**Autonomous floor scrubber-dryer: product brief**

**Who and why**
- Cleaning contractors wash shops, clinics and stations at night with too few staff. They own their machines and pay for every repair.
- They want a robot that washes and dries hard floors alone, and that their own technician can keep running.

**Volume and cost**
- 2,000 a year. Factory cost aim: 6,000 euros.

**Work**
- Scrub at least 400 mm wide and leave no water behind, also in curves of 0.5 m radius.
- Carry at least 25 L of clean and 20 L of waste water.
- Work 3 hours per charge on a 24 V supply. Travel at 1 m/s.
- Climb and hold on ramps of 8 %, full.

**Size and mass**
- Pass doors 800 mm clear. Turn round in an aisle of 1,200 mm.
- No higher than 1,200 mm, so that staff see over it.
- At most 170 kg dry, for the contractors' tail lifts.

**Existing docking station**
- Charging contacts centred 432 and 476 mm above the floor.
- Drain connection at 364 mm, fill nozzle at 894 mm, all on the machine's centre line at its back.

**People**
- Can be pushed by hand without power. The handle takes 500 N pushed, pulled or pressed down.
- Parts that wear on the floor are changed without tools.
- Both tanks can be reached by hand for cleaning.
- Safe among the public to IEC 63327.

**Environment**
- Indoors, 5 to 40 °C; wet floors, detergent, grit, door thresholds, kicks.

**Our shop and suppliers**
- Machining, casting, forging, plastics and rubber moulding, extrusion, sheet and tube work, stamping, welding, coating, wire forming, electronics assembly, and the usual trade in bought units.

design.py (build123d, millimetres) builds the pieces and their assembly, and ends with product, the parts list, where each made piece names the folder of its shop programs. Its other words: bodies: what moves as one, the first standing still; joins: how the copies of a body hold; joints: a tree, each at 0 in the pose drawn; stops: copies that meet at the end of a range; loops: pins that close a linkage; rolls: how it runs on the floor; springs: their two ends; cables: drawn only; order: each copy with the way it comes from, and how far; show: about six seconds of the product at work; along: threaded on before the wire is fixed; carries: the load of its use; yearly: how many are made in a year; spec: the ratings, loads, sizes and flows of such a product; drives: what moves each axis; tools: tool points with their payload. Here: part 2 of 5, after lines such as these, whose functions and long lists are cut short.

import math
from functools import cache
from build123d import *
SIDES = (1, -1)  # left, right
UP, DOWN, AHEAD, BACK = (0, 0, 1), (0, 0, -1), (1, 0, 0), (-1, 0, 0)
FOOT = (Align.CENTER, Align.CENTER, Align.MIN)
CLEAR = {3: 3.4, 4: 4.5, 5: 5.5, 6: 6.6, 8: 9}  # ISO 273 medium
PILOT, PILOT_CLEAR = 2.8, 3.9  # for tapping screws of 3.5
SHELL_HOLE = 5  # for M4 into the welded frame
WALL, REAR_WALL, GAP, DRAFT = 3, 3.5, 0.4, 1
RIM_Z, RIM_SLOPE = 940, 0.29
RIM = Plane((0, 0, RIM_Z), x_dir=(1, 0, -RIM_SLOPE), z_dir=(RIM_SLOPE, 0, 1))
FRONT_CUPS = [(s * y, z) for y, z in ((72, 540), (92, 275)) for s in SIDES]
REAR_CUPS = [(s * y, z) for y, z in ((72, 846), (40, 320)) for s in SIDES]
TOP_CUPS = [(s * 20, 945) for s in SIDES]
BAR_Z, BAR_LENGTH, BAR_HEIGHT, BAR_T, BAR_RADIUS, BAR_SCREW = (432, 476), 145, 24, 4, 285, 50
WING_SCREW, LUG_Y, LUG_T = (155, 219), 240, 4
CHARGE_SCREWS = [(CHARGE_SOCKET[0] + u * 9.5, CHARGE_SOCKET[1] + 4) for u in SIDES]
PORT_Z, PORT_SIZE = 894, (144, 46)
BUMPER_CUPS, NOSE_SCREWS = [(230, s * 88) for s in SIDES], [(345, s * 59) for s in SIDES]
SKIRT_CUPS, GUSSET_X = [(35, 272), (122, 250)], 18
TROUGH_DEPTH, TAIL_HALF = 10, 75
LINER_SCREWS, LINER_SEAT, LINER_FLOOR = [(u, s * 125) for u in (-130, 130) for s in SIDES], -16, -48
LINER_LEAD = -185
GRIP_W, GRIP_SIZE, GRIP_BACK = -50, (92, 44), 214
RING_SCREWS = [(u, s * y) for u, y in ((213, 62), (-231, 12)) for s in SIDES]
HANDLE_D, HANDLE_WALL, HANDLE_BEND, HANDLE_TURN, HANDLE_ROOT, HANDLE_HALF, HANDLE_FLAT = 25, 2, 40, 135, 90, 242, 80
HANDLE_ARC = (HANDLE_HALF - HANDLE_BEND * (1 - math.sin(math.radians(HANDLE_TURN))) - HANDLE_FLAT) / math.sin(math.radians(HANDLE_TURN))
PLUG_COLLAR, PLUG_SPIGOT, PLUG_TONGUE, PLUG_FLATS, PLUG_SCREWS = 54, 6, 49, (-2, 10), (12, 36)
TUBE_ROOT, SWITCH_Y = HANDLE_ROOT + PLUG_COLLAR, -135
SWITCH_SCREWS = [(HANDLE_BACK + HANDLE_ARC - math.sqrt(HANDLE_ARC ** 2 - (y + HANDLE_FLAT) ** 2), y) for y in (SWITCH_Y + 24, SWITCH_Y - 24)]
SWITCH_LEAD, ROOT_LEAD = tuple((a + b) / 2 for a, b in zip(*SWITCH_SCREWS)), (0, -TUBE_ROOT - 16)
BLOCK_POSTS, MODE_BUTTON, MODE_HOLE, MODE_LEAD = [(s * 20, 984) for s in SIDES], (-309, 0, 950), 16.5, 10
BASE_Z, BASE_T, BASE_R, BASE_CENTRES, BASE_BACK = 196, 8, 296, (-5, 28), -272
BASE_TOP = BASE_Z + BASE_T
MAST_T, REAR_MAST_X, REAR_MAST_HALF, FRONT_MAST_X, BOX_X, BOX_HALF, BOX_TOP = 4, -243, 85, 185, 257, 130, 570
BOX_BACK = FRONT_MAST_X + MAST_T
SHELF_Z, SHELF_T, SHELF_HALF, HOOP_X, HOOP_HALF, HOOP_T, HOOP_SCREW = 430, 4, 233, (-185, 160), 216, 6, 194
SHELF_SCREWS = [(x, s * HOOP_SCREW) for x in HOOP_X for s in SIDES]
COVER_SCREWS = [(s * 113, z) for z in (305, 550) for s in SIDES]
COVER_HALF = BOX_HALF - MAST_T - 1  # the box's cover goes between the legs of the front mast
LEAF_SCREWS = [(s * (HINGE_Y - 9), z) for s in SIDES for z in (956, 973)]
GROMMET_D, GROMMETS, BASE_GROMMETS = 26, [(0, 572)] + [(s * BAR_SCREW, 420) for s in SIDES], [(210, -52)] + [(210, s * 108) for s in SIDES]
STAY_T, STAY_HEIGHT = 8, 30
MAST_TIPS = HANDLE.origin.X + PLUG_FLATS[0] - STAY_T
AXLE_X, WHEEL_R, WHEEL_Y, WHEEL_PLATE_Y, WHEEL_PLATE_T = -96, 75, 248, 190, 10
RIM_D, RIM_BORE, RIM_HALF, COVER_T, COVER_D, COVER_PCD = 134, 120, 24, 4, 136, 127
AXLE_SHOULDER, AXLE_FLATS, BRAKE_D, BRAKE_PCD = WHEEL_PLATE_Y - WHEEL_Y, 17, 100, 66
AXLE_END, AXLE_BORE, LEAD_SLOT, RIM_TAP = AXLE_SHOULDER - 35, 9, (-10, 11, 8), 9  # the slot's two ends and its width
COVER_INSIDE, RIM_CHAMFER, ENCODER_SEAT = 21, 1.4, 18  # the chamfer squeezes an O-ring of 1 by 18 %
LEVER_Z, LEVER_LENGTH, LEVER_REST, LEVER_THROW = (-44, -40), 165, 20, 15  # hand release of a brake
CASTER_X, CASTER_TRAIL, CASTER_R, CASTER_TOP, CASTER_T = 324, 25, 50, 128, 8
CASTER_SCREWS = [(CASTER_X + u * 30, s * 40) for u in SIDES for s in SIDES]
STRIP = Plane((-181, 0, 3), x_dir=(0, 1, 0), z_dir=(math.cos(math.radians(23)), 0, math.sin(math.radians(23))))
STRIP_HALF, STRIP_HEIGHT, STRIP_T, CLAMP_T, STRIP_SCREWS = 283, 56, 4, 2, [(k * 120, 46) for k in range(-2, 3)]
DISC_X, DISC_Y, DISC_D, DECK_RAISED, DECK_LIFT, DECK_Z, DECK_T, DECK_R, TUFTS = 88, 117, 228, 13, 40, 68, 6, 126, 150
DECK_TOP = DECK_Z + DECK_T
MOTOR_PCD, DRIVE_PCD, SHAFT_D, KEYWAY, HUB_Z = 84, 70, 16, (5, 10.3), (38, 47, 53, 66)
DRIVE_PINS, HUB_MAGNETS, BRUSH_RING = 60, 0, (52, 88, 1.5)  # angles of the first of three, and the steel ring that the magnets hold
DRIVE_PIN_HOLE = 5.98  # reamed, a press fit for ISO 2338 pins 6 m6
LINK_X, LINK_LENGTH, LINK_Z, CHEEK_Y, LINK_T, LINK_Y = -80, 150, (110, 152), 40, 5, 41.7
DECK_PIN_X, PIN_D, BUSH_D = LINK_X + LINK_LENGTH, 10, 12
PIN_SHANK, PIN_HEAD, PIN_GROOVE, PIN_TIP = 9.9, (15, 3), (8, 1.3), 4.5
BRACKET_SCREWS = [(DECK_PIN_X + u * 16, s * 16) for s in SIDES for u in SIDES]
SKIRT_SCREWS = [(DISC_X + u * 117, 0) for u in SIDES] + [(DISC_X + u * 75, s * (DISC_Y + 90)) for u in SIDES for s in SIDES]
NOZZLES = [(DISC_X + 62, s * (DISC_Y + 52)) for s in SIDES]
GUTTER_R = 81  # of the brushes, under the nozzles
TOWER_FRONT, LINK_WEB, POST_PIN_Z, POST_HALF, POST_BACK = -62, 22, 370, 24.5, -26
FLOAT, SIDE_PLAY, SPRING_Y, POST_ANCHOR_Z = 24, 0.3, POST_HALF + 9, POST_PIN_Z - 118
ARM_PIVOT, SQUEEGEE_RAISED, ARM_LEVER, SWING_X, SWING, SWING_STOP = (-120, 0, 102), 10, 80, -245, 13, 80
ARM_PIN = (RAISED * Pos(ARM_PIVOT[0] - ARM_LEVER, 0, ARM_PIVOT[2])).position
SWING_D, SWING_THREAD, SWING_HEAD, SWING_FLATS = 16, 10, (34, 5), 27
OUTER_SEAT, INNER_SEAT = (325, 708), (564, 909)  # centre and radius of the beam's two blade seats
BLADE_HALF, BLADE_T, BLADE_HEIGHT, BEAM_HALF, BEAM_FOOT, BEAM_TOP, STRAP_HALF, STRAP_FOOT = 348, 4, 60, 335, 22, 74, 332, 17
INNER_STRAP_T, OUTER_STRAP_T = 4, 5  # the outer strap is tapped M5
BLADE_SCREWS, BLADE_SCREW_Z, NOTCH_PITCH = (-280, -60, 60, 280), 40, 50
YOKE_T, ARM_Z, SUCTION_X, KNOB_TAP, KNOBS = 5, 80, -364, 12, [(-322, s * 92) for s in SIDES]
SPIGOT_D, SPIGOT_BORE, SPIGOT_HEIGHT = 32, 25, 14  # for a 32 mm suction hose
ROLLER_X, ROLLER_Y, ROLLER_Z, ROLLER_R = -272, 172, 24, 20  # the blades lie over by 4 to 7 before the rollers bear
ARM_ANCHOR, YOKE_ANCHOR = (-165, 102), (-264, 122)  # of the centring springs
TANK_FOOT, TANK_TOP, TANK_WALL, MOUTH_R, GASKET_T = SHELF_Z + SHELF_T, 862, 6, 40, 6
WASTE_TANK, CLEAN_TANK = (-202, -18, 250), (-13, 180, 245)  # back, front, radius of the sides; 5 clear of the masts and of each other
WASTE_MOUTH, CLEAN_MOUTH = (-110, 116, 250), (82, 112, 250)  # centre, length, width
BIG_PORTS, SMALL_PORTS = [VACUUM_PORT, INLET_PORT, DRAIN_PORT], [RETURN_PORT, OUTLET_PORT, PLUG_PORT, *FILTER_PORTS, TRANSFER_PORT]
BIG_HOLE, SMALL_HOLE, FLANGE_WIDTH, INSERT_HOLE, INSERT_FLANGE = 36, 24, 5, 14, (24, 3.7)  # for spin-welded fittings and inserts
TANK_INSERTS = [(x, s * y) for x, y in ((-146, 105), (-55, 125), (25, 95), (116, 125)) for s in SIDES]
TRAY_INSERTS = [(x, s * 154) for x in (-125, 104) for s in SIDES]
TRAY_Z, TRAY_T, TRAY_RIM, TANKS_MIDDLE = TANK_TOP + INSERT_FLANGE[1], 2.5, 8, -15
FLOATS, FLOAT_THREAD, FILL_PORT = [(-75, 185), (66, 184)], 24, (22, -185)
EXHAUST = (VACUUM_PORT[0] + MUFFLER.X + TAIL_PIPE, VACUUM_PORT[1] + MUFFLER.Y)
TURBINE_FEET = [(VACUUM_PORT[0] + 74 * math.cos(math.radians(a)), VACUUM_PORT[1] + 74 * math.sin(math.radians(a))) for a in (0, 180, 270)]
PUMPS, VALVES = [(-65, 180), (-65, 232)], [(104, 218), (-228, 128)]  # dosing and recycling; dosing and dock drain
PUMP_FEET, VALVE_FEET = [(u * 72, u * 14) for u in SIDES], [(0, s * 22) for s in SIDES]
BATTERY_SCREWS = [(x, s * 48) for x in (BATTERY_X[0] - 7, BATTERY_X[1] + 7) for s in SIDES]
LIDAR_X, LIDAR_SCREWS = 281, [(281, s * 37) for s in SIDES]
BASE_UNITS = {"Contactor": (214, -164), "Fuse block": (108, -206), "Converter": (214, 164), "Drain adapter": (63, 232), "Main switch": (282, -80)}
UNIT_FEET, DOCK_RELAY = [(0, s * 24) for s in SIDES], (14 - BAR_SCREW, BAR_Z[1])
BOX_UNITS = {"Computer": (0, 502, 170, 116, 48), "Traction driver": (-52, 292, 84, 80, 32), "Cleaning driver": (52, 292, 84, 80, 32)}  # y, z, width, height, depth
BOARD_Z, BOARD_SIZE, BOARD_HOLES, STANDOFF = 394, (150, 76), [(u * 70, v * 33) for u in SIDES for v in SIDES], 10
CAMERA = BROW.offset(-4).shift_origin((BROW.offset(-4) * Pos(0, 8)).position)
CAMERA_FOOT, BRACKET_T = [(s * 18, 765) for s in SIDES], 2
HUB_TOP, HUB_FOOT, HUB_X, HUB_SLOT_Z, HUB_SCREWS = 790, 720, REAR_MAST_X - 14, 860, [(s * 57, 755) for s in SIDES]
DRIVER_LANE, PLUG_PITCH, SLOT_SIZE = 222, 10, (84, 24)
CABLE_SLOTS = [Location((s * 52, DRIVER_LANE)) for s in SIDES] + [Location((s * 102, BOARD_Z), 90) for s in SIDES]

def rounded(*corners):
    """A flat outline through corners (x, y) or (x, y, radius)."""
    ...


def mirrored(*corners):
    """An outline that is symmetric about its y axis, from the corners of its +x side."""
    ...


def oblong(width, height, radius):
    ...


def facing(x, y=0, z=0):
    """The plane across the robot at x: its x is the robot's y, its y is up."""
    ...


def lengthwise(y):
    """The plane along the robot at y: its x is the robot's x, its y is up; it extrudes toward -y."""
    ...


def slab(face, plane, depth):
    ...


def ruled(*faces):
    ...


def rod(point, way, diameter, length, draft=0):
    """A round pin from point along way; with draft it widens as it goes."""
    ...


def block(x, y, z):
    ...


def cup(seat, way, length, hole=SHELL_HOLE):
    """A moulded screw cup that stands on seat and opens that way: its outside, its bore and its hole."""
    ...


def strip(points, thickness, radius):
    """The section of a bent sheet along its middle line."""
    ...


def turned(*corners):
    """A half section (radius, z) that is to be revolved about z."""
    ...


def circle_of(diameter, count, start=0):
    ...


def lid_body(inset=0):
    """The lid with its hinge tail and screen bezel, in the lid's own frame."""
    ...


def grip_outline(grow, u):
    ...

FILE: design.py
def make_lid_grip():
    with BuildPart() as grip:
        add(ruled(grip_outline(1.5, GRIP_BACK - 2.5), grip_outline(4, 280)))
        add(ruled(grip_outline(-1, GRIP_BACK), grip_outline(1.5, 282)), mode=Mode.SUBTRACT)
        add(lid_body(WALL), mode=Mode.INTERSECT)
        add(rod((GRIP_BACK - 5, 0, GRIP_W + 4), AHEAD, 16.2, 8), mode=Mode.SUBTRACT)
    return grip.part


def make_lid_liner():
    """The lid's lower skin"""
    outline = lambda grow, w: Plane.XY.offset(w) * rounded((-205 - grow, -70 - grow, 20), (-120, -178 - grow, 120), (120, -178 - grow, 120), (178 + grow, -100, 30), (178 + grow, 100, 30), (120, 178 + grow, 120), (-120, 178 + grow, 120), (-205 - grow, 70 + grow, 20))
    with BuildPart() as liner:
        add(ruled(outline(0, LINER_FLOOR - WALL), outline(0.3, LINER_FLOOR + 4)))
        add(ruled(outline(-2.5, LINER_FLOOR), outline(-2.2, LINER_FLOOR + 5)), mode=Mode.SUBTRACT)
        for u, y in LINER_SCREWS:
            outside, bore, hole = cup((u, y, LINER_SEAT), DOWN, LINER_SEAT - LINER_FLOOR + 1, PILOT_CLEAR)
            add(outside)
            add(bore.fuse(hole), mode=Mode.SUBTRACT)
        add(rod((LINER_LEAD, 0, LINER_FLOOR), DOWN, 20, WALL), mode=Mode.SUBTRACT)
    return liner.part


def handle_path(side):
    with BuildLine() as path:
        root = Line((0, side * TUBE_ROOT), (0, side * (HANDLE_HALF - HANDLE_BEND)))
        corner = JernArc(root @ 1, root % 1, HANDLE_BEND, side * HANDLE_TURN)
        bow = JernArc(corner @ 1, corner % 1, HANDLE_ARC, side * (180 - HANDLE_TURN))
        Line(bow @ 1, ((bow @ 1).X, side * 0.1))
    return path.wire()


def handle_half(side):
    # The loop is bent in two halves that meet over the block
    with BuildPart() as tube:
        with BuildSketch(Plane((0, side * TUBE_ROOT, 0), z_dir=(0, side, 0))):
            Circle(HANDLE_D / 2)
            Circle(HANDLE_D / 2 - HANDLE_WALL, mode=Mode.SUBTRACT)
        sweep(path=handle_path(side))
    return tube.part


def make_left_handle():
    return handle_half(1)


def make_right_handle():
    with BuildPart() as tube:
        add(handle_half(-1))
        add([rod((x, y, -HANDLE_D), UP, d, HANDLE_D) for spots, d in ((SWITCH_SCREWS, PILOT), ([SWITCH_LEAD], 6), ([ROOT_LEAD], 8)) for x, y in spots], mode=Mode.SUBTRACT)
    return tube.part


def plug_blank():
    outer, spigot, end = HANDLE_D / 2, HANDLE_D / 2 - HANDLE_WALL - 0.15, PLUG_COLLAR + PLUG_SPIGOT
    with BuildPart() as plug:
        revolve(turned((0, 0), (outer - 1, 0), (outer, 1), (outer, PLUG_COLLAR), (spigot, PLUG_COLLAR), (spigot, end - 1), (spigot - 1, end), (0, end)))
    return plug.part


def make_handle_plug():
    """Welded into the tube's root; z = 0 at its inner end. Its tongue lies flat on the stay, so that the handle cannot turn"""
    with BuildPart() as plug:
        add(plug_blank())
        add([block((flat, math.copysign(HANDLE_D, flat)), (-HANDLE_D, HANDLE_D), (0, PLUG_TONGUE)) for flat in PLUG_FLATS], mode=Mode.SUBTRACT)
        add([rod((-HANDLE_D / 2, 0, z), AHEAD, CLEAR[8], HANDLE_D) for z in PLUG_SCREWS], mode=Mode.SUBTRACT)
    return plug.part


def make_handle_sleeve():
    """Joins the two halves of the handle"""
    bore = HANDLE_D / 2 - HANDLE_WALL - 0.2
    with BuildPart() as sleeve:
        revolve(turned((0, -35), (bore - 1, -35), (bore, -34), (bore, 34), (bore - 1, 35), (0, 35)))
    return sleeve.part


# ---------------------------------------------------------------- frame

def holes(spots, diameter):
    """Round faces, for a sketch."""
    return [Face(Wire.make_circle(diameter / 2, Plane((x, y, 0)))) for x, y in spots]


def about(centres, offsets):
    return [(x + u, y + v) for x, y in centres for u, v in offsets]


def ring_seat(x):
    """The height of the middle of a mast's top tab, under the top ring."""
    return RIM_Z - RIM_SLOPE * x - (TROUGH_DEPTH + WALL + MAST_T / 2) * math.hypot(1, RIM_SLOPE)


def ring_taps(spots):
    return [rod(RIM.from_local_coords((u, y, -TROUGH_DEPTH)), -RIM.z_dir, 4, WALL + MAST_T + 0.2) for u, y in spots]


def make_base_plate():
    back, front = BASE_CENTRES
    with BuildPart() as plate:
        with BuildSketch(Plane.XY.offset(BASE_Z)):
            with Locations(((back + front) / 2, 0)):
                SlotCenterToCenter(front - back, 2 * BASE_R)
            with Locations((BASE_BACK, 0)):
                Rectangle(100, 400, align=(Align.MAX, Align.CENTER), mode=Mode.SUBTRACT)
            add(holes([(DISC_X - 2, s * DISC_Y) for s in SIDES], 118) + holes([(LIDAR_X, 0)], 47), mode=Mode.SUBTRACT)
            add(holes([(DECK_PIN_X, 0)], 30) + holes(BASE_GROMMETS + NOZZLES[:1], GROMMET_D), mode=Mode.SUBTRACT)
            with Locations((ARM_PIN.X + 30, 0)):
                SlotCenterToCenter(64, 26, mode=Mode.SUBTRACT)
            with Locations(Location((-228, -128), -25)):
                SlotCenterToCenter(22, 48, mode=Mode.SUBTRACT)  # suction hose
            add(holes([EXHAUST], 44) + holes(CHARGE_SCREWS, 3), mode=Mode.SUBTRACT)
            add(holes(BATTERY_SCREWS, 6), mode=Mode.SUBTRACT)
            add(holes(TURBINE_FEET, 5) + holes(BUMPER_CUPS + [(x, s * y) for x, y in SKIRT_CUPS for s in SIDES], 4), mode=Mode.SUBTRACT)
            add(holes(LIDAR_SCREWS + about(PUMPS, PUMP_FEET) + about(VALVES, VALVE_FEET) + about(BASE_UNITS.values(), UNIT_FEET), 4), mode=Mode.SUBTRACT)
        extrude(amount=BASE_T)
    return plate.part


def make_wheel_plate():
    """Its heel, 10 above the floor and 80 behind the axle, lands at a backward tilt of 8 degrees and unloads the wheel; the robot balances on its wheels at 14, on the heels at 23."""
    foot, heel = (STRIP.from_local_coords((0, v, 4)) for v in (4, 54))
    with BuildPart() as plate:
        with BuildSketch():
            add(rounded((-40, BASE_Z), (-48, 32, 30), (-140, 32, 30), (foot.X, foot.Z, 5), (heel.X, heel.Z), (-165, 95, 30), (-165, BASE_Z)))
            with Locations((AXLE_X, WHEEL_R)):
                add(Face(Wire.make_circle(10.1)).intersect(Face.make_rect(30, AXLE_FLATS + 0.2)).face(), mode=Mode.SUBTRACT)
            add(holes(about([(AXLE_X, WHEEL_R)], circle_of(BRAKE_PCD, 3, 90)), CLEAR[6]), mode=Mode.SUBTRACT)
        extrude(amount=WHEEL_PLATE_T)
    return plate.part


def channel(half, web, tips, thickness):
    """The section of a U with its web's outer face at web and the ends of its legs at tips."""
    y, middle = half - thickness / 2, web + math.copysign(thickness / 2, tips - web)
    return strip([(-y, tips), (-y, middle), (y, middle), (y, tips)], thickness, thickness if thickness < 6 else thickness + 2)


def make_link_tower():
    with BuildPart() as tower:
        extrude(Plane((0, 0, BASE_Z), x_dir=(0, -1, 0)) * channel(CHEEK_Y, TOWER_FRONT, ARM_PIVOT[0] - 13, LINK_T), amount=BASE_Z - ARM_PIVOT[2] + 14, dir=DOWN)
        with BuildSketch(Plane.XZ):
            add(holes([(LINK_X, z) for z in LINK_Z] + [ARM_PIVOT[::2]], PIN_D))
        extrude(amount=CHEEK_Y, both=True, mode=Mode.SUBTRACT)
    return tower.part


def make_caster_bracket():
    with BuildPart() as bracket:
        extrude(lengthwise(67) * strip([(232, BASE_Z), (232, CASTER_TOP + CASTER_T / 2), (368, CASTER_TOP + CASTER_T / 2)], CASTER_T, 10), amount=134, dir=(0, -1, 0))
        with BuildSketch(Plane.XY.offset(CASTER_TOP)):
            add(holes(CASTER_SCREWS, 8) + holes(NOSE_SCREWS, CLEAR[4]))
        extrude(amount=CASTER_T, mode=Mode.SUBTRACT)
    return bracket.part


def make_actuator_post():
    """The actuator's upper pin rises in the slots, so that deck and squeegee follow the floor."""
    with BuildPart() as post:
        extrude(Plane((0, 0, BASE_TOP), x_dir=(0, -1, 0)) * channel(POST_HALF, POST_BACK, 16, MAST_T), amount=POST_PIN_Z + FLOAT + 15 - BASE_TOP, dir=UP)
        with BuildSketch(Plane.XZ):
            with Locations((0, POST_PIN_Z + FLOAT / 2)):
                SlotOverall(FLOAT + PIN_SHANK, PIN_D + 0.4, rotation=90)
            add(holes([(0, POST_ANCHOR_Z)], 4))
        extrude(amount=POST_HALF, both=True, mode=Mode.SUBTRACT)
    return post.part


def make_shelf_hoop():
    with BuildPart() as hoop:
        extrude(facing(-20) * channel(HOOP_HALF, SHELF_Z, BASE_TOP, HOOP_T), amount=40, dir=AHEAD)
        add([rod((0, s * HOOP_SCREW, SHELF_Z), DOWN, 6, HOOP_T) for s in SIDES], mode=Mode.SUBTRACT)
    return hoop.part


def make_rear_mast():
    middle, top = REAR_MAST_X + MAST_T / 2, 983
    with BuildPart() as mast:
        extrude(Plane((0, 0, BASE_TOP), x_dir=(0, -1, 0)) * channel(REAR_MAST_HALF, REAR_MAST_X, MAST_TIPS, MAST_T), amount=top - BASE_TOP, dir=UP)
        extrude(lengthwise(30) * strip([(middle, top - 5), (middle, ring_seat(middle)), (-214, ring_seat(-214))], MAST_T, MAST_T), amount=60, dir=(0, -1, 0))
        with BuildSketch(facing(REAR_MAST_X)):
            add(holes(REAR_CUPS + TOP_CUPS + BLOCK_POSTS + HUB_SCREWS + about([DOCK_RELAY], UNIT_FEET) + [(s * 48, PORT_Z) for s in SIDES], 4) + holes(LEAF_SCREWS, CLEAR[5]))
            add(holes([(0, PORT_Z), *GROMMETS], GROMMET_D) + holes([MODE_BUTTON[1:]], 14))
            with Locations((0, HUB_SLOT_Z)):
                SlotOverall(*SLOT_SIZE)
        extrude(amount=MAST_T, mode=Mode.SUBTRACT)
        add(ring_taps(RING_SCREWS[2:]), mode=Mode.SUBTRACT)
    return mast.part


def unit_screws(y, z, width, height, depth):
    return [(y + s * (width / 2 - 8), z + s * (height / 2 + 5)) for s in SIDES] if width < 100 else [(y + s * (width / 2 + 6), z + v * 40) for s in SIDES for v in SIDES]


BOX_SCREWS = [spot for unit in BOX_UNITS.values() for spot in unit_screws(*unit)]


def make_front_mast():
    middle, side, lip, top = FRONT_MAST_X + MAST_T / 2, BOX_HALF - MAST_T / 2, BOX_X - MAST_T / 2, 850
    with BuildPart() as mast:
        extrude(Plane.XY.offset(BASE_TOP) * strip([(lip, 103), (lip, side), (middle, side), (middle, -side), (lip, -side), (lip, -103)], MAST_T, MAST_T), amount=top - BASE_TOP, dir=UP)
        extrude(lengthwise(150) * rounded((270, BOX_TOP), (270, top + 1), (207, top + 1), (207, 760), (247, BOX_TOP + 12), (247, BOX_TOP)), amount=300, dir=(0, -1, 0), mode=Mode.SUBTRACT)
        extrude(lengthwise(75) * strip([(middle, top - 5), (middle, ring_seat(middle)), (214, ring_seat(214))], MAST_T, MAST_T), amount=150, dir=(0, -1, 0))
        with BuildSketch(facing(FRONT_MAST_X)):
            add(holes(BOX_SCREWS + CAMERA_FOOT, 4) + holes(about([(0, BOARD_Z)], BOARD_HOLES), 3))
            with Locations(*CABLE_SLOTS):
                SlotOverall(*SLOT_SIZE)
        extrude(amount=MAST_T, mode=Mode.SUBTRACT)
        with BuildSketch(facing(BOX_X)):
            add(holes(COVER_SCREWS, 4))
        extrude(amount=-MAST_T, mode=Mode.SUBTRACT)
        add(ring_taps(RING_SCREWS[:2]), mode=Mode.SUBTRACT)
    return mast.part


def make_box_cover():
    middle = BOX_X + MAST_T / 2
    with BuildPart() as cover:
        extrude(lengthwise(COVER_HALF) * strip([(middle, 250), (middle, BOX_TOP + 6), (BOX_BACK + 14, BOX_TOP + 6)], MAST_T, MAST_T), amount=2 * COVER_HALF, dir=(0, -1, 0))
        with BuildSketch(facing(BOX_X)):
            add(holes(FRONT_CUPS, 4) + holes(COVER_SCREWS, SHELL_HOLE))
            with Locations((0, 410)), GridLocations(0, 12, 1, 8):
                SlotOverall(120, 5)
        extrude(amount=MAST_T, mode=Mode.SUBTRACT)
    return cover.part


def make_handle_stay():
    """Welded across the legs of the rear mast; z = 0 on its back."""
    with BuildPart() as stay:
        with BuildSketch():
            RectangleRounded(2 * (HANDLE_ROOT + PLUG_TONGUE - 1), STAY_HEIGHT, 4)
            add(holes([(s * (HANDLE_ROOT + along), 0) for s in SIDES for along in PLUG_SCREWS], 8), mode=Mode.SUBTRACT)
        extrude(amount=STAY_T)
    return stay.part


def make_wing_lug():
    with BuildPart() as lug:
        with BuildSketch():
            add(mirrored((13, BASE_TOP - WING_SCREW[1]), (13, 11, 5)))
            Circle(2, mode=Mode.SUBTRACT)
        extrude(amount=LUG_T)
    return lug.part


def make_skirt_gusset():
    """Backs a side skirt against a kick."""
    with BuildPart() as gusset:
        extrude(rounded((212, BASE_Z), (255, BASE_Z), (255, 170, 10), (311.5, 112, 10), (311.5, 74, 5), (292, 74, 5)), amount=LUG_T)
    return gusset.part

def make_shelf():
    half = SHELF_HALF
    with BuildPart() as shelf:
        extrude(Plane.XY.offset(SHELF_Z) * rounded((-206, -210, 6), (-150, -half + 8), (130, -half + 8), (183, -210, 6), (183, 210, 6), (130, half - 8), (-150, half - 8), (-206, 210, 6)), amount=SHELF_T, dir=UP)
        extrude(facing(-150) * channel(half, SHELF_Z + SHELF_T, SHELF_Z - 20, SHELF_T), amount=280, dir=AHEAD)
        with BuildSketch(Plane.XY.offset(SHELF_Z)):
            add(holes(SHELF_SCREWS, CLEAR[6]) + holes(TANK_INSERTS, INSERT_FLANGE[0] + 1))
            add(holes(BIG_PORTS, BIG_HOLE + 2 * FLANGE_WIDTH + 2) + holes(SMALL_PORTS, SMALL_HOLE + 2 * FLANGE_WIDTH + 2))
        extrude(amount=SHELF_T, mode=Mode.SUBTRACT)
    return shelf.part


def make_camera_bracket():
    low, high = (CAMERA.from_local_coords((0, v, -26)) for v in (-21, 13))
    with BuildPart() as bracket:
        extrude(lengthwise(30) * strip([(BOX_BACK + 1, 755), (BOX_BACK + 1, low.Z), (low.X, low.Z), (high.X, high.Z)], BRACKET_T, BRACKET_T), amount=60, dir=(0, -1, 0))
        add([rod((BOX_BACK, y, z), AHEAD, CLEAR[4], BRACKET_T) for y, z in CAMERA_FOOT], mode=Mode.SUBTRACT)
        add([rod(CAMERA.from_local_coords((s * 22.5, 0, -25)), -CAMERA.z_dir, CLEAR[3], BRACKET_T) for s in SIDES], mode=Mode.SUBTRACT)
    return bracket.part


def floor_bar(foot, thickness, hole):
    with BuildPart() as bar:
        with BuildSketch():
            add(mirrored(*foot, (STRIP_HALF - 26, STRIP_HEIGHT, 2)))
            add(holes(STRIP_SCREWS, hole), mode=Mode.SUBTRACT)
        extrude(amount=thickness)
    return bar.part


def make_strip_holder():
    return floor_bar([(STRIP_HALF - 26, 30, 2)], STRIP_T, 4)


def make_floor_strip():
    return floor_bar([(STRIP_HALF - 10, 0), (STRIP_HALF, 18), (STRIP_HALF, 35), (STRIP_HALF - 26, 35, 2)], STRIP_T, SHELL_HOLE)


def make_strip_clamp():
    return floor_bar([(STRIP_HALF - 26, 36, 2)], CLAMP_T, SHELL_HOLE)


def make_charging_bar():
    with BuildPart() as bar:
        extrude(Plane.XY.offset(-BAR_HEIGHT / 2) * band((BAR_RADIUS, BAR_RADIUS), BAR_T, BAR_LENGTH / 2), amount=BAR_HEIGHT, dir=UP)
    return bar.part


# ---------------------------------------------------------------- hub motor; z points outward from the middle of the tread

def make_axle():
    """Knurled under the stator. The leads curve from the stator's window through a slot into the bore"""
    end, plate = AXLE_END, AXLE_SHOULDER - WHEEL_PLATE_T + 1
    with BuildPart() as axle:
        revolve(turned((AXLE_BORE / 2, end), (6.6, end), (8, end + 1.4), (8, plate - 3.5), (6.6, plate - 3.5), (6.6, plate), (9.5, plate), (10, plate + 0.5), (10, AXLE_SHOULDER), (12, AXLE_SHOULDER), (12.5, AXLE_SHOULDER + 0.5), (12.5, -13),
                       (16, -13), (16, -11), (15.02, -11), (15.02, 12), (14.5, 13), (10.5, 13), (10.5, 14.8), (8.5, 14.8), (8.5, 24.5), (8, 25), (0, 25), (0, 1.5), (AXLE_BORE / 2, -1.2)))
        add([block((-12, 12), (s * AXLE_FLATS / 2, s * 12), (plate - 1, AXLE_SHOULDER)) for s in SIDES], mode=Mode.SUBTRACT)
        with BuildSketch(facing(0, 0, (LEAD_SLOT[0] + LEAD_SLOT[1]) / 2)):
            SlotOverall(LEAD_SLOT[1] - LEAD_SLOT[0], LEAD_SLOT[2], rotation=90)
        extrude(amount=20, mode=Mode.SUBTRACT)
    return axle.part


def make_wheel_rim():
    """The rotor's steel back ring"""
    outer, inner = RIM_D / 2, RIM_BORE / 2
    with BuildPart() as rim:
        half = [(outer, RIM_HALF - 0.5), (outer - 0.5, RIM_HALF), (inner + RIM_CHAMFER, RIM_HALF), (inner, RIM_HALF - RIM_CHAMFER)]
        revolve(turned(*half, *[(r, -z) for r, z in reversed(half)]))
        add([rod((x, y, s * RIM_HALF), (0, 0, -s), 3, RIM_TAP) for x, y in circle_of(COVER_PCD, 6, 30) for s in SIDES], mode=Mode.SUBTRACT)
    return rim.part


def wheel_cover(*section):
    spigot, face = RIM_BORE / 2 - 0.03, RIM_HALF + COVER_T
    with BuildPart() as cover:
        revolve(turned((spigot - 0.3, COVER_INSIDE), (spigot, COVER_INSIDE + 0.3), (spigot, RIM_HALF), (COVER_D / 2, RIM_HALF), (COVER_D / 2, face - 0.5), (COVER_D / 2 - 0.5, face), *section))
        add([rod((x, y, face), DOWN, CLEAR[3], COVER_T) for x, y in circle_of(COVER_PCD, 6, 30)], mode=Mode.SUBTRACT)
    return cover.part


def make_outer_cover():
    return wheel_cover((54, 28), (50, 30), (0, 30), (0, 26), (14, 26), (14, 25), (17.49, 25), (17.49, 15.5), (18, 15), (22, 15), (22, COVER_INSIDE))  # seat for a 6003


def make_inner_cover():
    return wheel_cover((23.05, 28), (23.05, 35.5), (22.5, 36), (17.5, 36), (17.5, 25), (23.49, 25), (23.49, 13.5), (24, 13), (28, 13), (28, COVER_INSIDE))  # seats for a 6005 and a 25 x 35 x 7 seal; knurled under the brake's armature


def make_tyre():
    inner = RIM_D / 2 + 0.02
    with BuildPart() as tyre:
        revolve(turned((inner, -RIM_HALF), (WHEEL_R - 0.6, -RIM_HALF, 5), (WHEEL_R, 0), (WHEEL_R - 0.6, RIM_HALF, 5), (inner, RIM_HALF)))
    return tyre.part


# ---------------------------------------------------------------- brush deck but for its skirt

def make_deck_plate():
    discs = [(DISC_X, s * DISC_Y) for s in SIDES]
    with BuildPart() as plate:
        with BuildSketch(Plane.XY.offset(DECK_Z)):
            with Locations((DISC_X, 0)):
                SlotCenterToCenter(2 * DISC_Y, 2 * DECK_R, rotation=90)
            add(holes(discs, 50.4) + holes(about(discs, circle_of(MOTOR_PCD, 4, 45)), CLEAR[6]), mode=Mode.SUBTRACT)
            add(holes(BRACKET_SCREWS, 5) + holes(SKIRT_SCREWS, 4) + holes(NOZZLES, 6), mode=Mode.SUBTRACT)
        extrude(amount=DECK_T)
    return plate.part


def make_deck_bracket():
    """The left one; x = 0 under its pins."""
    top, y, z = LINK_Z[1] + 13, CHEEK_Y - LINK_T / 2, DECK_TOP + LINK_T / 2
    with BuildPart() as bracket:
        extrude(facing(-27) * strip([(3, z), (y, z), (y, top)], LINK_T, LINK_T), amount=54, dir=AHEAD)
        extrude(lengthwise(50) * mirrored((27, DECK_TOP), (27, DECK_TOP + 32), (13, top, 8)), amount=50, dir=(0, -1, 0), mode=Mode.INTERSECT)
        add([rod((0, 0, height), (0, 1, 0), PIN_D, CHEEK_Y) for height in LINK_Z], mode=Mode.SUBTRACT)
        add([rod((u - DECK_PIN_X, v, DECK_TOP), UP, CLEAR[5], LINK_T) for u, v in BRACKET_SCREWS[:2]], mode=Mode.SUBTRACT)
    return bracket.part


def make_deck_link():
    half, web = LINK_Y + LINK_T, LINK_WEB
    with BuildPart() as link:
        extrude(facing(-12) * channel(half, web, -12, LINK_T), amount=LINK_LENGTH + 24, dir=AHEAD)
        extrude(lengthwise(50) * rounded((-12, -12, 11), (LINK_LENGTH + 12, -12, 11), (LINK_LENGTH + 12, 11, 11), (LINK_LENGTH - 38, 11), (LINK_LENGTH - 38, web), (38, web), (38, 11), (-12, 11, 11)),
                amount=100, dir=(0, -1, 0), mode=Mode.INTERSECT)
        add([rod((x, -half, 0), (0, 1, 0), BUSH_D, 2 * half) for x in (0, LINK_LENGTH)], mode=Mode.SUBTRACT)
    return link.part


LINK_GRIP = 2 * (LINK_Y + LINK_T + SIDE_PLAY)
FLOAT_GROOVES, FLOAT_END = [(POST_HALF + SIDE_PLAY, PIN_GROOVE[1]), (SPRING_Y - 1, 2)], SPRING_Y + 4  # start and width: for a clip, for a spring's hook


def make_link_pin():
    """Headed, with a groove for a DIN 6799 clip; z = 0 under the head."""
    r, grip, (head, height), (root, width) = PIN_SHANK / 2, LINK_GRIP, PIN_HEAD, PIN_GROOVE
    end = -grip - PIN_TIP
    with BuildPart() as pin:
        revolve(turned((0, height), (head / 2 - 0.5, height), (head / 2, height - 0.5), (head / 2, 0), (r, 0), (r, -grip), (root / 2, -grip), (root / 2, -grip - width), (r, -grip - width), (r, end + 1), (r - 1, end), (0, end)))
    return pin.part


def make_float_pin():
    r, root = PIN_SHANK / 2, PIN_GROOVE[0] / 2
    half = [corner for start, width in FLOAT_GROOVES for corner in ((r, start), (root, start), (root, start + width), (r, start + width))] + [(r, FLOAT_END - 1), (r - 1, FLOAT_END), (0, FLOAT_END)]
    with BuildPart() as pin:
        revolve(turned(*half, *[(radius, -z) for radius, z in reversed(half)]))
    return pin.part


def make_brush_hub():
    foot, seat, flange, top = HUB_Z
    with BuildPart() as hub:
        revolve(turned((SHAFT_D / 2, foot), (14, foot), (15, foot + 1), (15, seat), (41.5, seat), (42, seat + 0.5), (42, flange - 0.5), (41.5, flange), (18, flange), (18, top - 0.5), (17.5, top), (SHAFT_D / 2, top)))
        add(block((0, KEYWAY[1]), (-KEYWAY[0] / 2, KEYWAY[0] / 2), (foot, top)), mode=Mode.SUBTRACT)  # DIN 6885, key of 5
        add([rod((x, y, seat), UP, d, flange - seat) for d, first in ((DRIVE_PIN_HOLE, DRIVE_PINS), (10.1, HUB_MAGNETS)) for x, y in circle_of(DRIVE_PCD, 3, first)], mode=Mode.SUBTRACT)
    return hub.part


# ---------------------------------------------------------------- squeegee

def band(seat, thickness, half, offset=0):
    """A curved strip in plan that lies on a seat (centre, radius) and ends square at y = +-half."""
    centre, radius = seat
    turn = math.asin(half / radius)
    at = lambda r, a: Vector(centre - r * math.cos(a), r * math.sin(a))
    near, far = radius + offset, radius + offset + thickness
    return Face(Wire([Edge.make_three_point_arc(at(near, -turn), at(near, 0), at(near, turn)), Edge.make_line(at(near, turn), at(far, turn)),
                      Edge.make_three_point_arc(at(far, turn), at(far, 0), at(far, -turn)), Edge.make_line(at(far, -turn), at(near, -turn))]))


def blade_screw(y):
    """Where a blade screw's head bears on the inner strap, and the way out."""
    centre, radius = INNER_SEAT
    way = Vector(math.sqrt(radius ** 2 - y ** 2), -y).normalized()
    return Vector(centre, 0, BLADE_SCREW_Z) - way * (radius - BLADE_T - INNER_STRAP_T), way


def blade_holes(diameter):
    return [rod(head + way, -way, diameter, 60) for head, way in map(blade_screw, BLADE_SCREWS)]


def crescent(inset, z, half):
    (outer_x, outer_r), (inner_x, inner_r) = OUTER_SEAT, INNER_SEAT
    back = [Vector(outer_x - math.sqrt((outer_r - inset) ** 2 - y * y), y, z) for y in (-half, 0, half)]
    front = [Vector(inner_x - math.sqrt((inner_r + inset) ** 2 - y * y), y, z) for y in (half, 0, -half)]
    return Face(Wire([Edge.make_three_point_arc(*back), Edge.make_line(back[2], front[0]), Edge.make_three_point_arc(*front), Edge.make_line(front[2], back[0])]))


@cache
def beam_blank():
    lean, wall = 0.55, 3.5
    with BuildPart() as beam:
        add(ruled(crescent(lean / 2, BEAM_FOOT, BEAM_HALF - lean), crescent(-lean / 2, BEAM_TOP, BEAM_HALF)))
        add(ruled(*[Plane.XY.offset(z) * rounded((-350, -115 - g), (-304 + g, -115 - g, 12), (-304 + g, 115 + g, 12), (-350, 115 + g)) for z, g in ((BEAM_TOP - 5, 0), (BEAM_TOP, 0.2))]))
        add([rod((x, y, BEAM_TOP - 12), UP, 15, 8, DRAFT) for x, y in KNOBS])
        add(rod((SUCTION_X, 0, BEAM_TOP + SPIGOT_HEIGHT), DOWN, SPIGOT_D, SPIGOT_HEIGHT + 1, DRAFT / 2))
        add(ruled(crescent(wall, BEAM_FOOT - 1, BEAM_HALF - 4), crescent(wall + lean, BEAM_TOP - 4, BEAM_HALF - 5)), mode=Mode.SUBTRACT)
        add([rod((SUCTION_X, 0, BEAM_TOP + SPIGOT_HEIGHT + 1), DOWN, SPIGOT_BORE, SPIGOT_HEIGHT + 6, 1.5 * DRAFT)] + [rod((x, y, BEAM_TOP - 13), UP, 5.2, 14, 2 * DRAFT) for x, y in KNOBS], mode=Mode.SUBTRACT)
    return beam.part


def make_squeegee_beam():
    with BuildPart() as beam:
        add(beam_blank())
        add(blade_holes(CLEAR[5]) + [rod((x, y, BEAM_TOP), DOWN, 8, KNOB_TAP) for x, y in KNOBS], mode=Mode.SUBTRACT)
    return beam.part


def curved_bar(section, foot, bores):
    with BuildPart() as bar:
        extrude(Plane.XY.offset(foot) * section, amount=BLADE_HEIGHT - foot, dir=UP)
        add(bores, mode=Mode.SUBTRACT)
    return bar.part


def make_outer_blade():
    centre, radius, bores = Vector(OUTER_SEAT[0], 0, BLADE_SCREW_Z), OUTER_SEAT[1] + BLADE_T / 2, []
    for head, way in map(blade_screw, BLADE_SCREWS):  # punched square to the blade, where the screws cross it
        along = (head - centre).dot(way)
        spot = head - way * (along + math.sqrt(along ** 2 + radius ** 2 - (head - centre).length ** 2))
        bores.append(rod(centre + (spot - centre) * 0.99, spot - centre, 7, 15))
    return curved_bar(band(OUTER_SEAT, BLADE_T, BLADE_HALF), 0, bores)


def make_outer_strap():
    return curved_bar(band(OUTER_SEAT, OUTER_STRAP_T, STRAP_HALF, BLADE_T), STRAP_FOOT, blade_holes(5))


def make_inner_blade():
    centre, radius = INNER_SEAT
    with BuildPart() as blade:
        add(curved_bar(band(INNER_SEAT, -BLADE_T, BLADE_HALF), 0, blade_holes(7)))
        for k in range(-5, 6):  # notches let the water in
            add(Location((centre, 0), math.degrees(k * NOTCH_PITCH / radius)) * block((-radius - 2, -radius + 8), (-3, 3), (0, 9)), mode=Mode.SUBTRACT)
    return blade.part


def make_inner_strap():
    return curved_bar(band(INNER_SEAT, -INNER_STRAP_T, STRAP_HALF, -BLADE_T), STRAP_FOOT, blade_holes(CLEAR[5]))


def make_squeegee_arm():
    x, _, z = ARM_PIVOT
    half = LINK_Y + LINK_T
    with BuildPart() as arm:
        extrude(facing(-268) * channel(half, ARM_Z, z + 12, LINK_T), amount=x + 12 + 268, dir=AHEAD)
        extrude(lengthwise(50) * rounded((-268, ARM_Z), (-150, ARM_Z), (-150, z - 11), (x + 12, z - 11, 11), (x + 12, z + 12, 11), (-268, z + 12, 8)), amount=100, dir=(0, -1, 0), mode=Mode.INTERSECT)
        add([rod((u, -half, z), (0, 1, 0), d, 2 * half) for u, d in ((x, BUSH_D), (x - ARM_LEVER, PIN_D), (ARM_ANCHOR[0], 4))], mode=Mode.SUBTRACT)
        add([rod((SWING_X + u, 0, ARM_Z), UP, d, LINK_T) for u, d in ((0, SWING_THREAD + 0.5), (SWING_STOP, 8.4))], mode=Mode.SUBTRACT)
    return arm.part


def make_squeegee_yoke():
    top, ear, inner = BEAM_TOP + YOKE_T, 11, ROLLER_Y - 2 * YOKE_T - 2
    front, (knob_x, knob_y) = ROLLER_X + ear, KNOBS[0]
    with BuildPart() as yoke:
        extrude(facing(ROLLER_X - ear) * channel(ROLLER_Y, top, ROLLER_Z - 10, YOKE_T), amount=2 * ear, dir=AHEAD)
        with BuildSketch(Plane.XY.offset(BEAM_TOP)):
            half = [(SWING_X + SWING_STOP + 15, 34, 14), (front + 9, 56, 20), (front + 9, 135, 10), (front, inner), (ROLLER_X - ear, inner), (knob_x - 15, knob_y + 22, 10), (knob_x - 15, knob_y - 24, 10), (-296, 40, 20)]
            add(rounded(*half, *[(c[0], -c[1], *c[2:]) for c in reversed(half)]))
            add(holes([(SWING_X, 0)], SWING_D + 2), mode=Mode.SUBTRACT)
            with Locations(*[(x - 15, y) for x, y in KNOBS]):
                SlotCenterToCenter(30, CLEAR[8], mode=Mode.SUBTRACT)  # open to the back: a squeegee that snags slips out with its knobs
            SlotArc(Edge.make_circle(SWING_STOP, Plane((SWING_X, 0, 0)), 0.25 - SWING, SWING - 0.25), 13.7, mode=Mode.SUBTRACT)  # for the head of the stop screw
        extrude(amount=YOKE_T)
        add([rod((YOKE_ANCHOR[0], s * YOKE_ANCHOR[1], BEAM_TOP), UP, 4, YOKE_T) for s in SIDES], mode=Mode.SUBTRACT)
        add(rod((ROLLER_X, -ROLLER_Y, ROLLER_Z), (0, 1, 0), 6, 2 * ROLLER_Y), mode=Mode.SUBTRACT)
    return yoke.part


SWING_SHOULDER = ARM_Z - BEAM_TOP + SIDE_PLAY
SWING_RELIEF, SWING_TIP = SWING_SHOULDER + 3, SWING_SHOULDER + 20


def make_swing_pin():
    """z = 0 on the head, which carries the yoke and has flats for a spanner. Its nut is drawn up with 15 N m"""
    r, thread, (head, height) = SWING_D / 2 - 0.04, SWING_THREAD / 2, SWING_HEAD
    with BuildPart() as pin:
        revolve(turned((0, -height), (head / 2 - 0.5, -height), (head / 2, 0.5 - height), (head / 2, 0), (r, 0), (r, SWING_SHOULDER - 0.3), (r - 0.3, SWING_SHOULDER), (thread - 1, SWING_SHOULDER), (thread - 1, SWING_RELIEF),
                       (thread, SWING_RELIEF), (thread, SWING_TIP - 1), (thread - 1, SWING_TIP), (0, SWING_TIP)))
        add([block((-head, head), (s * SWING_FLATS / 2, s * head), (-height, 0)) for s in SIDES], mode=Mode.SUBTRACT)
    return pin.part


def pressure_ends(side):
    return Vector(DECK_PIN_X, side * SPRING_Y, POST_ANCHOR_Z), Vector(DECK_PIN_X, side * SPRING_Y, POST_PIN_Z)


def centring_ends(side):
    arm = Vector(ARM_ANCHOR[0], side * (LINK_Y + LINK_T + 9), ARM_ANCHOR[1])
    return arm, Vector(YOKE_ANCHOR[0], side * YOKE_ANCHOR[1], BEAM_TOP + YOKE_T + 12)


SPRING_D, SPRING_WIRE, SPRING_LENGTH = 11, 1.2, POST_PIN_Z - POST_ANCHOR_Z - 11
SPRING_FREE, SPRING_HOOK = 85, 12.3  # inside the hooks; each open hook, from the last coil, takes a groove's root sideways


def make_extension_spring():
    """Two centre the squeegee; two add 5 kg to the 20 kg of the floating deck."""
    with BuildPart() as spring:
        Cylinder(SPRING_D / 2, SPRING_LENGTH, align=FOOT)
        Cylinder(SPRING_D / 2 - SPRING_WIRE, SPRING_LENGTH, align=FOOT, mode=Mode.SUBTRACT)
    return spring.part


# ---------------------------------------------------------------- tanks

@cache
def tank_form(size, inset=0):
    back, front, radius = size
    with BuildPart() as form:
        with BuildSketch(Plane.XY.offset(TANK_FOOT + inset)) as plan:
            Circle(radius - inset)
            with Locations(((back + front) / 2, 0)):
                Rectangle(front - back - 2 * inset, 600, mode=Mode.INTERSECT)
            with Locations(*[(x, s * 62) for x in (back - 22, front + 22) for s in SIDES]):
                Circle(40 + inset, mode=Mode.SUBTRACT)  # beads stiffen the flat walls
            fillet(plan.vertices(), 25 - inset)
        extrude(amount=TANK_TOP - TANK_FOOT - 2 * inset)
        fillet(form.edges().group_by(Axis.Z)[0] + form.edges().group_by(Axis.Z)[-1], 12 - inset)
    return form.part


def tank(size, mouth, ports):
    with BuildPart() as part:
        add(tank_form(size))
        add(tank_form(size, TANK_WALL), mode=Mode.SUBTRACT)
        add(slab(oblong(*mouth[1:], MOUTH_R), Plane((mouth[0], 0, TANK_TOP)), -TANK_WALL), mode=Mode.SUBTRACT)
        add([rod(spot, way, d, TANK_WALL) for spot, way, d, _ in ports], mode=Mode.SUBTRACT)
    return part.part


def tank_ports(size):
    """Place, way in and diameter of each hole, and whether it is tapped. Only the floats screw in, above the water; all else is spin-welded."""
    floor = [(BIG_PORTS, BIG_HOLE, False), (SMALL_PORTS, SMALL_HOLE, False), (TANK_INSERTS, INSERT_HOLE, False)]
    roof = [([FILL_PORT], SMALL_HOLE, False), (TRAY_INSERTS, INSERT_HOLE, False), (FLOATS, FLOAT_THREAD, True)]
    return [((x, y, z), way, d, tapped) for rows, z, way in ((floor, TANK_FOOT, UP), (roof, TANK_TOP, DOWN)) for spots, d, tapped in rows for x, y in spots if size[0] < x < size[1]]


def make_waste_tank():
    return tank(WASTE_TANK, WASTE_MOUTH, tank_ports(WASTE_TANK))


def make_clean_tank():
    return tank(CLEAN_TANK, CLEAN_MOUTH, tank_ports(CLEAN_TANK))


def mouth_outline(mouth, grow, z):
    return Plane((mouth[0], 0, z)) * oblong(mouth[1] + 2 * grow, mouth[2] + 2 * grow, MOUTH_R + grow)


def cover_outline(grow, z):
    return Plane((TANKS_MIDDLE, 0, z)) * oblong(332 + 2 * grow, 276 + 2 * grow, 54 + grow)


def make_cover_gasket():
    """Narrow, so that the turbine's pull of 300 N on the cover squeezes it by a third; a second one lies under the tray. Drawn at rest."""
    with BuildPart() as gasket:
        extrude(cover_outline(-3, TANK_TOP), amount=GASKET_T)
        extrude(Plane((-13, 0, TANK_TOP)) * oblong(56, 250, 10), amount=GASKET_T, mode=Mode.SUBTRACT)
        for mouth in (WASTE_MOUTH, CLEAN_MOUTH):
            extrude(mouth_outline(mouth, 0, TANK_TOP), amount=GASKET_T, mode=Mode.SUBTRACT)
    return gasket.part


def make_spill_tray():
    """Spans both tanks under the lid's opening, and leads what is spilt into their mouths."""
    floor, top, collars = TRAY_Z + TRAY_T, TRAY_Z + TRAY_T + TRAY_RIM, FLOATS + [FILL_PORT]
    outline = lambda grow, z: Plane((TANKS_MIDDLE, 0, z)) * oblong(366 + 2 * grow, 440 + 2 * grow, 110 + grow)
    with BuildPart() as tray:
        add(ruled(outline(0, TRAY_Z), outline(0.4, top)))
        add(ruled(outline(-TRAY_T, floor), outline(0.4 - TRAY_T, top + 1)), mode=Mode.SUBTRACT)
        add([rod((x, y, top), DOWN, 44, TRAY_RIM + 1, DRAFT) for x, y in collars])
        add([rod((x, y, TRAY_Z - 1), UP, 39, TRAY_RIM + TRAY_T + 2, DRAFT) for x, y in collars], mode=Mode.SUBTRACT)
        add([slab(mouth_outline(mouth, 0, 0), Plane.XY.offset(TRAY_Z), TRAY_T) for mouth in (WASTE_MOUTH, CLEAN_MOUTH)], mode=Mode.SUBTRACT)
        add([rod((x, y, TRAY_Z), UP, 7, TRAY_T) for x, y in TRAY_INSERTS], mode=Mode.SUBTRACT)
    return tray.part


def make_tank_cover():
    seat, floor = TRAY_Z + TRAY_T + GASKET_T, TANK_TOP - 6
    with BuildPart() as cover:
        add(ruled(cover_outline(0, seat), cover_outline(0.4, seat + 8)))
        add(ruled(cover_outline(-3, seat + WALL), cover_outline(-2.7, seat + 9)), mode=Mode.SUBTRACT)
        for mouth in (WASTE_MOUTH, CLEAN_MOUTH):
            add(ruled(mouth_outline(mouth, -2.5, floor), mouth_outline(mouth, -1, seat + 1)))
            add(ruled(mouth_outline(mouth, -5.5, floor + WALL), mouth_outline(mouth, -3.8, seat + WALL + 1)), mode=Mode.SUBTRACT)
            add(ruled(Plane((mouth[0], 0, floor + 1)) * oblong(3.6, 110, 1), Plane((mouth[0], 0, seat + 2)) * oblong(2.6, 100, 1)))
    return cover.part


def make_controller_board():
    with BuildPart() as board:
        with BuildSketch():
            Rectangle(*BOARD_SIZE)
            add(holes(BOARD_HOLES, 3.2), mode=Mode.SUBTRACT)
        extrude(amount=1.6)
    return board.part


# ---------------------------------------------------------------- standard parts

def lathed(*corners):
    with BuildPart() as part:
        revolve(turned(*corners))
    return part.part


def tube(bore, outside, z0, z1):
    return lathed((bore / 2, z0), (outside / 2, z0), (outside / 2, z1), (bore / 2, z1))


def built(*solids, less=()):
    with BuildPart() as part:
        add(list(solids))
        if less:
            add(list(less), mode=Mode.SUBTRACT)
    return part.part


def hexagon(flats, z0, z1):
    return slab(rounded(*circle_of(flats / math.cos(math.pi / 6), 6)), Plane.XY.offset(z0), z1 - z0)


def shank(d, length):
    return [(0, -length), (d * 0.39, -length), (d / 2, 0.12 * d - length), (d / 2, 0)]


@cache
def cap_screw(d, length):
    head, key = {3: (5.5, 2.5), 4: (7, 3), 5: (8.5, 4), 6: (10, 5), 8: (13, 6)}[d]
    return built(lathed(*shank(d, length), (head / 2, 0), (head / 2, 0.9 * d), (0.45 * head, d), (0, d)), less=[hexagon(key, 0.45 * d, d)])


@cache
def button_screw(d, length):
    head, key = (1.9 if d < 6 else 1.75) * d, {3: 2, 4: 2.5, 5: 3, 6: 4, 8: 5}[d]
    return built(lathed(*shank(d, length), (head / 2, 0), (head / 2, 0.08 * d), (0.45 * head, 0.22 * d), (0.2 * head, 0.55 * d), (0, 0.55 * d)), less=[hexagon(key, 0.22 * d, d)])


@cache
def tapping_screw(length):
    return built(lathed((0, -length), (0.35, -length), (1.75, 2.8 - length), (1.75, 0), (3.3, 0), (3.3, 1.5), (2.25, 2.9), (0, 2.9)), less=[block((-1.7, 1.7), (-0.4, 0.4), (1.4, 3)), block((-0.4, 0.4), (-1.7, 1.7), (1.4, 3))])


@cache
def nut(d, flats, height):
    return built(hexagon(flats, 0, height), less=[rod((0, 0, 0), UP, d, height)])


@cache
def lock_nut(d, flats, height, top):
    return built(hexagon(flats, 0, height), lathed((d / 2, height), (0.47 * flats, height), (0.4 * flats, top), (d / 2, top)), less=[rod((0, 0, 0), UP, d, height)])


@cache
def e_clip():
    return built(tube(8, 16, 0, 1), less=[block((0, 9), (-3.3, 3.3), (0, 1))])


@cache
def bush(bore):
    return lathed((bore / 2 + 0.02, -1), (bore / 2 + 4, -1), (bore / 2 + 4, 0), (bore / 2 + 1.04, 0), (bore / 2 + 1.04, LINK_T), (bore / 2 + 0.02, LINK_T))


# ---------------------------------------------------------------- bought units

def make_stator():
    """A window in its carrier lies over the axle's slot, and takes the leads of windings, Hall sensors and encoder."""
    return built(lathed((15, -11), (29, -11), (29, -19), (55, -19), (55, 19), (39, 19), (39, ENCODER_SEAT), (23, ENCODER_SEAT), (23, 13), (15, 13)), less=[block((10, 36), (-6, 6), (-20, 20))])


def make_brake():
    """A closed housing with a lip seal on the rotor's hub; the air gap is set inside it."""
    r, (low, high) = BRAKE_D / 2, LEVER_Z
    housing = lathed((13.5, AXLE_SHOULDER), (r, AXLE_SHOULDER), (r, low - 0.05), (r - 3, low - 0.05), (r - 3, high + 0.05), (r, high + 0.05), (r, -30), (28.05, -30), (28.05, -33), (r - 5, -33), (r - 5, -38.4), (13.5, -38.4))
    return built(housing, less=[rod((x, y, AXLE_SHOULDER), UP, 6, 12) for x, y in circle_of(BRAKE_PCD, 6, 30)])


def make_brake_armature():
    """The friction disc floats on the splines of its hub, so the wheel's end play does not reach the air gap."""
    return lathed((23, -37.7), (BRAKE_D / 2 - 7, -37.7), (BRAKE_D / 2 - 7, -33.7), (28, -33.7), (28, -28), (23, -28))


def make_brake_lever():
    """Raised from behind the skirt, its cam ring holds the brake open without current, and latches there."""
    r, (low, high) = BRAKE_D / 2, LEVER_Z
    arm = rounded((2 - r, 9), (-LEVER_LENGTH, 7, 6), (-LEVER_LENGTH, -7, 6), (2 - r, -9))
    return built(tube(2 * r - 5.9, 2 * r + 6, low, high), slab(arm, Plane.XY.offset(low), high - low))


def make_caster_plate():
    return built(slab(oblong(82, 104, 8), Plane.XY.offset(CASTER_TOP), -4), rod((0, 0, CASTER_TOP - 4), DOWN, 60, 6), rod((0, 0, CASTER_TOP - 10), DOWN, 14, 8), rod((0, 0, CASTER_TOP - 18), DOWN, 22, 3),
                 less=[rod((x - CASTER_X, y, CASTER_TOP), DOWN, CLEAR[8], 4) for x, y in CASTER_SCREWS])


def make_caster_fork():
    top = CASTER_TOP - 10.1
    cheek = rounded((24, top - 1), (-24, top - 1), (-CASTER_TRAIL - 14, CASTER_R - 11, 10), (-CASTER_TRAIL + 12, CASTER_R - 11, 10))
    return built(rod((0, 0, top), DOWN, 62, 7.8), *[slab(cheek, lengthwise(y), 3) for y in (21, -18)], rod((-CASTER_TRAIL, -24, CASTER_R), (0, 1, 0), 12, 48), less=[rod((0, 0, top), DOWN, 14.1, 9)])


def make_caster_wheel():
    return lathed((6.05, -17.8), (13, -17.8), (13, -11), (36, -11), (38, -16), (CASTER_R, -16, 8), (CASTER_R, 16, 8), (38, 16), (36, 11), (13, 11), (13, 17.8), (6.05, 17.8))


def make_brush_motor():
    """Upright gearmotor with a 50 pilot; z = 0 on its flange."""
    return built(lathed((11.1, -3), (25, -3), (25, 0), (52, 0), (52, 62), (46, 70), (45, 70), (45, 195), (47, 195), (47, 215, 6), (0, 215), (0, 40), (15.1, 40), (15.1, 25.9), (11.1, 25.9)),
                 less=[rod((x, y, 0), UP, 6, 14) for x, y in circle_of(MOTOR_PCD, 4, 45)])


def make_brush_shaft():
    end, shoulder = HUB_Z[0], HUB_Z[3]
    return built(lathed((4, end), (7.5, end), (SHAFT_D / 2 - 0.02, end + 0.5), (SHAFT_D / 2 - 0.02, shoulder), (11, shoulder), (11, DECK_TOP + 26), (15, DECK_TOP + 26), (15, DECK_TOP + 39.9), (0, DECK_TOP + 39.9), (0, end + 21), (4, end + 21)),
                 block((5, 10), (-2.49, 2.49), (end + 2, shoulder - 2)))


def make_disc_brush():
    """Its gutter catches the nozzle's water, and holes lead it down between the tufts.
    With the deck raised, a finger on its rim peels it off the hub's magnets; 34 high, it slides out under the side skirt."""
    foot, seat = HUB_Z[0] - 1, HUB_Z[1]
    gutter = [(GUTTER_R + 9, seat), (GUTTER_R + 11, seat - 6), (GUTTER_R - 7, seat - 6), (GUTTER_R - 9, seat)]
    body = lathed((15.2, foot), (55, foot), (55, DECK_RAISED), (DISC_D / 2, DECK_RAISED), (104, foot), (106, foot), (106, seat), *gutter, (15.2, seat))
    gaps = [Rot(0, 0, k * 10) * block((50, 120), (-1.5, 1.5), (0, foot)) for k in range(36)]
    return built(body, less=gaps + drive_holes() + [tube(*BRUSH_RING[:2], seat - BRUSH_RING[2], seat)] + [rod((x, y, seat), DOWN, 8, 16) for x, y in circle_of(2 * GUTTER_R + 8, 12)])


def drive_holes():
    return [rod((x, y, HUB_Z[1]), DOWN, 6.4, 12) for x, y in circle_of(DRIVE_PCD, 3, DRIVE_PINS)]


def make_brush_ring():
    return built(tube(*BRUSH_RING[:2], HUB_Z[1] - BRUSH_RING[2], HUB_Z[1]), less=drive_holes())

def star_knob(diameter, height, d, length):
    body = lathed(*shank(d, length), (diameter / 2 - 1, 0), (diameter / 2, 1), (diameter / 2, height, 2), (0, height))
    return built(body, less=[rod((x, y, height / 4), UP, diameter / 3.5, height) for x, y in circle_of(diameter * 1.1, 6)])


def make_bristle_skirt():
    def obround(radius, z):
        return Plane((DISC_X, 0, z)) * oblong(2 * radius, 2 * (DISC_Y + radius), radius)
    rim = obround(DECK_R + 2, DECK_RAISED).outer_wire()
    gaps = [Location(Plane(rim @ ((k + 0.5) / TUFTS), x_dir=rim % ((k + 0.5) / TUFTS))) * block((-0.9, 0.9), (-4, 4), (0, 44)) for k in range(TUFTS)]
    with BuildPart() as skirt:
        extrude(obround(DECK_R + 4, DECK_RAISED), amount=DECK_TOP + 2 - DECK_RAISED)
        extrude(obround(DECK_R + 0.3, DECK_RAISED), amount=DECK_TOP - DECK_RAISED, mode=Mode.SUBTRACT)
        extrude(obround(DECK_R - 17, DECK_TOP), amount=2, mode=Mode.SUBTRACT)
        add(gaps + [rod((x, y, DECK_TOP), UP, CLEAR[4], 2) for x, y in SKIRT_SCREWS], mode=Mode.SUBTRACT)
    return skirt.part


def make_nozzle():
    return built(hexagon(13, 0, 6), rod((0, 0, 0), UP, 8, 21), rod((0, 0, 0), DOWN, 6, DECK_T), less=[rod((0, 0, -DECK_T), UP, 3, 28)])
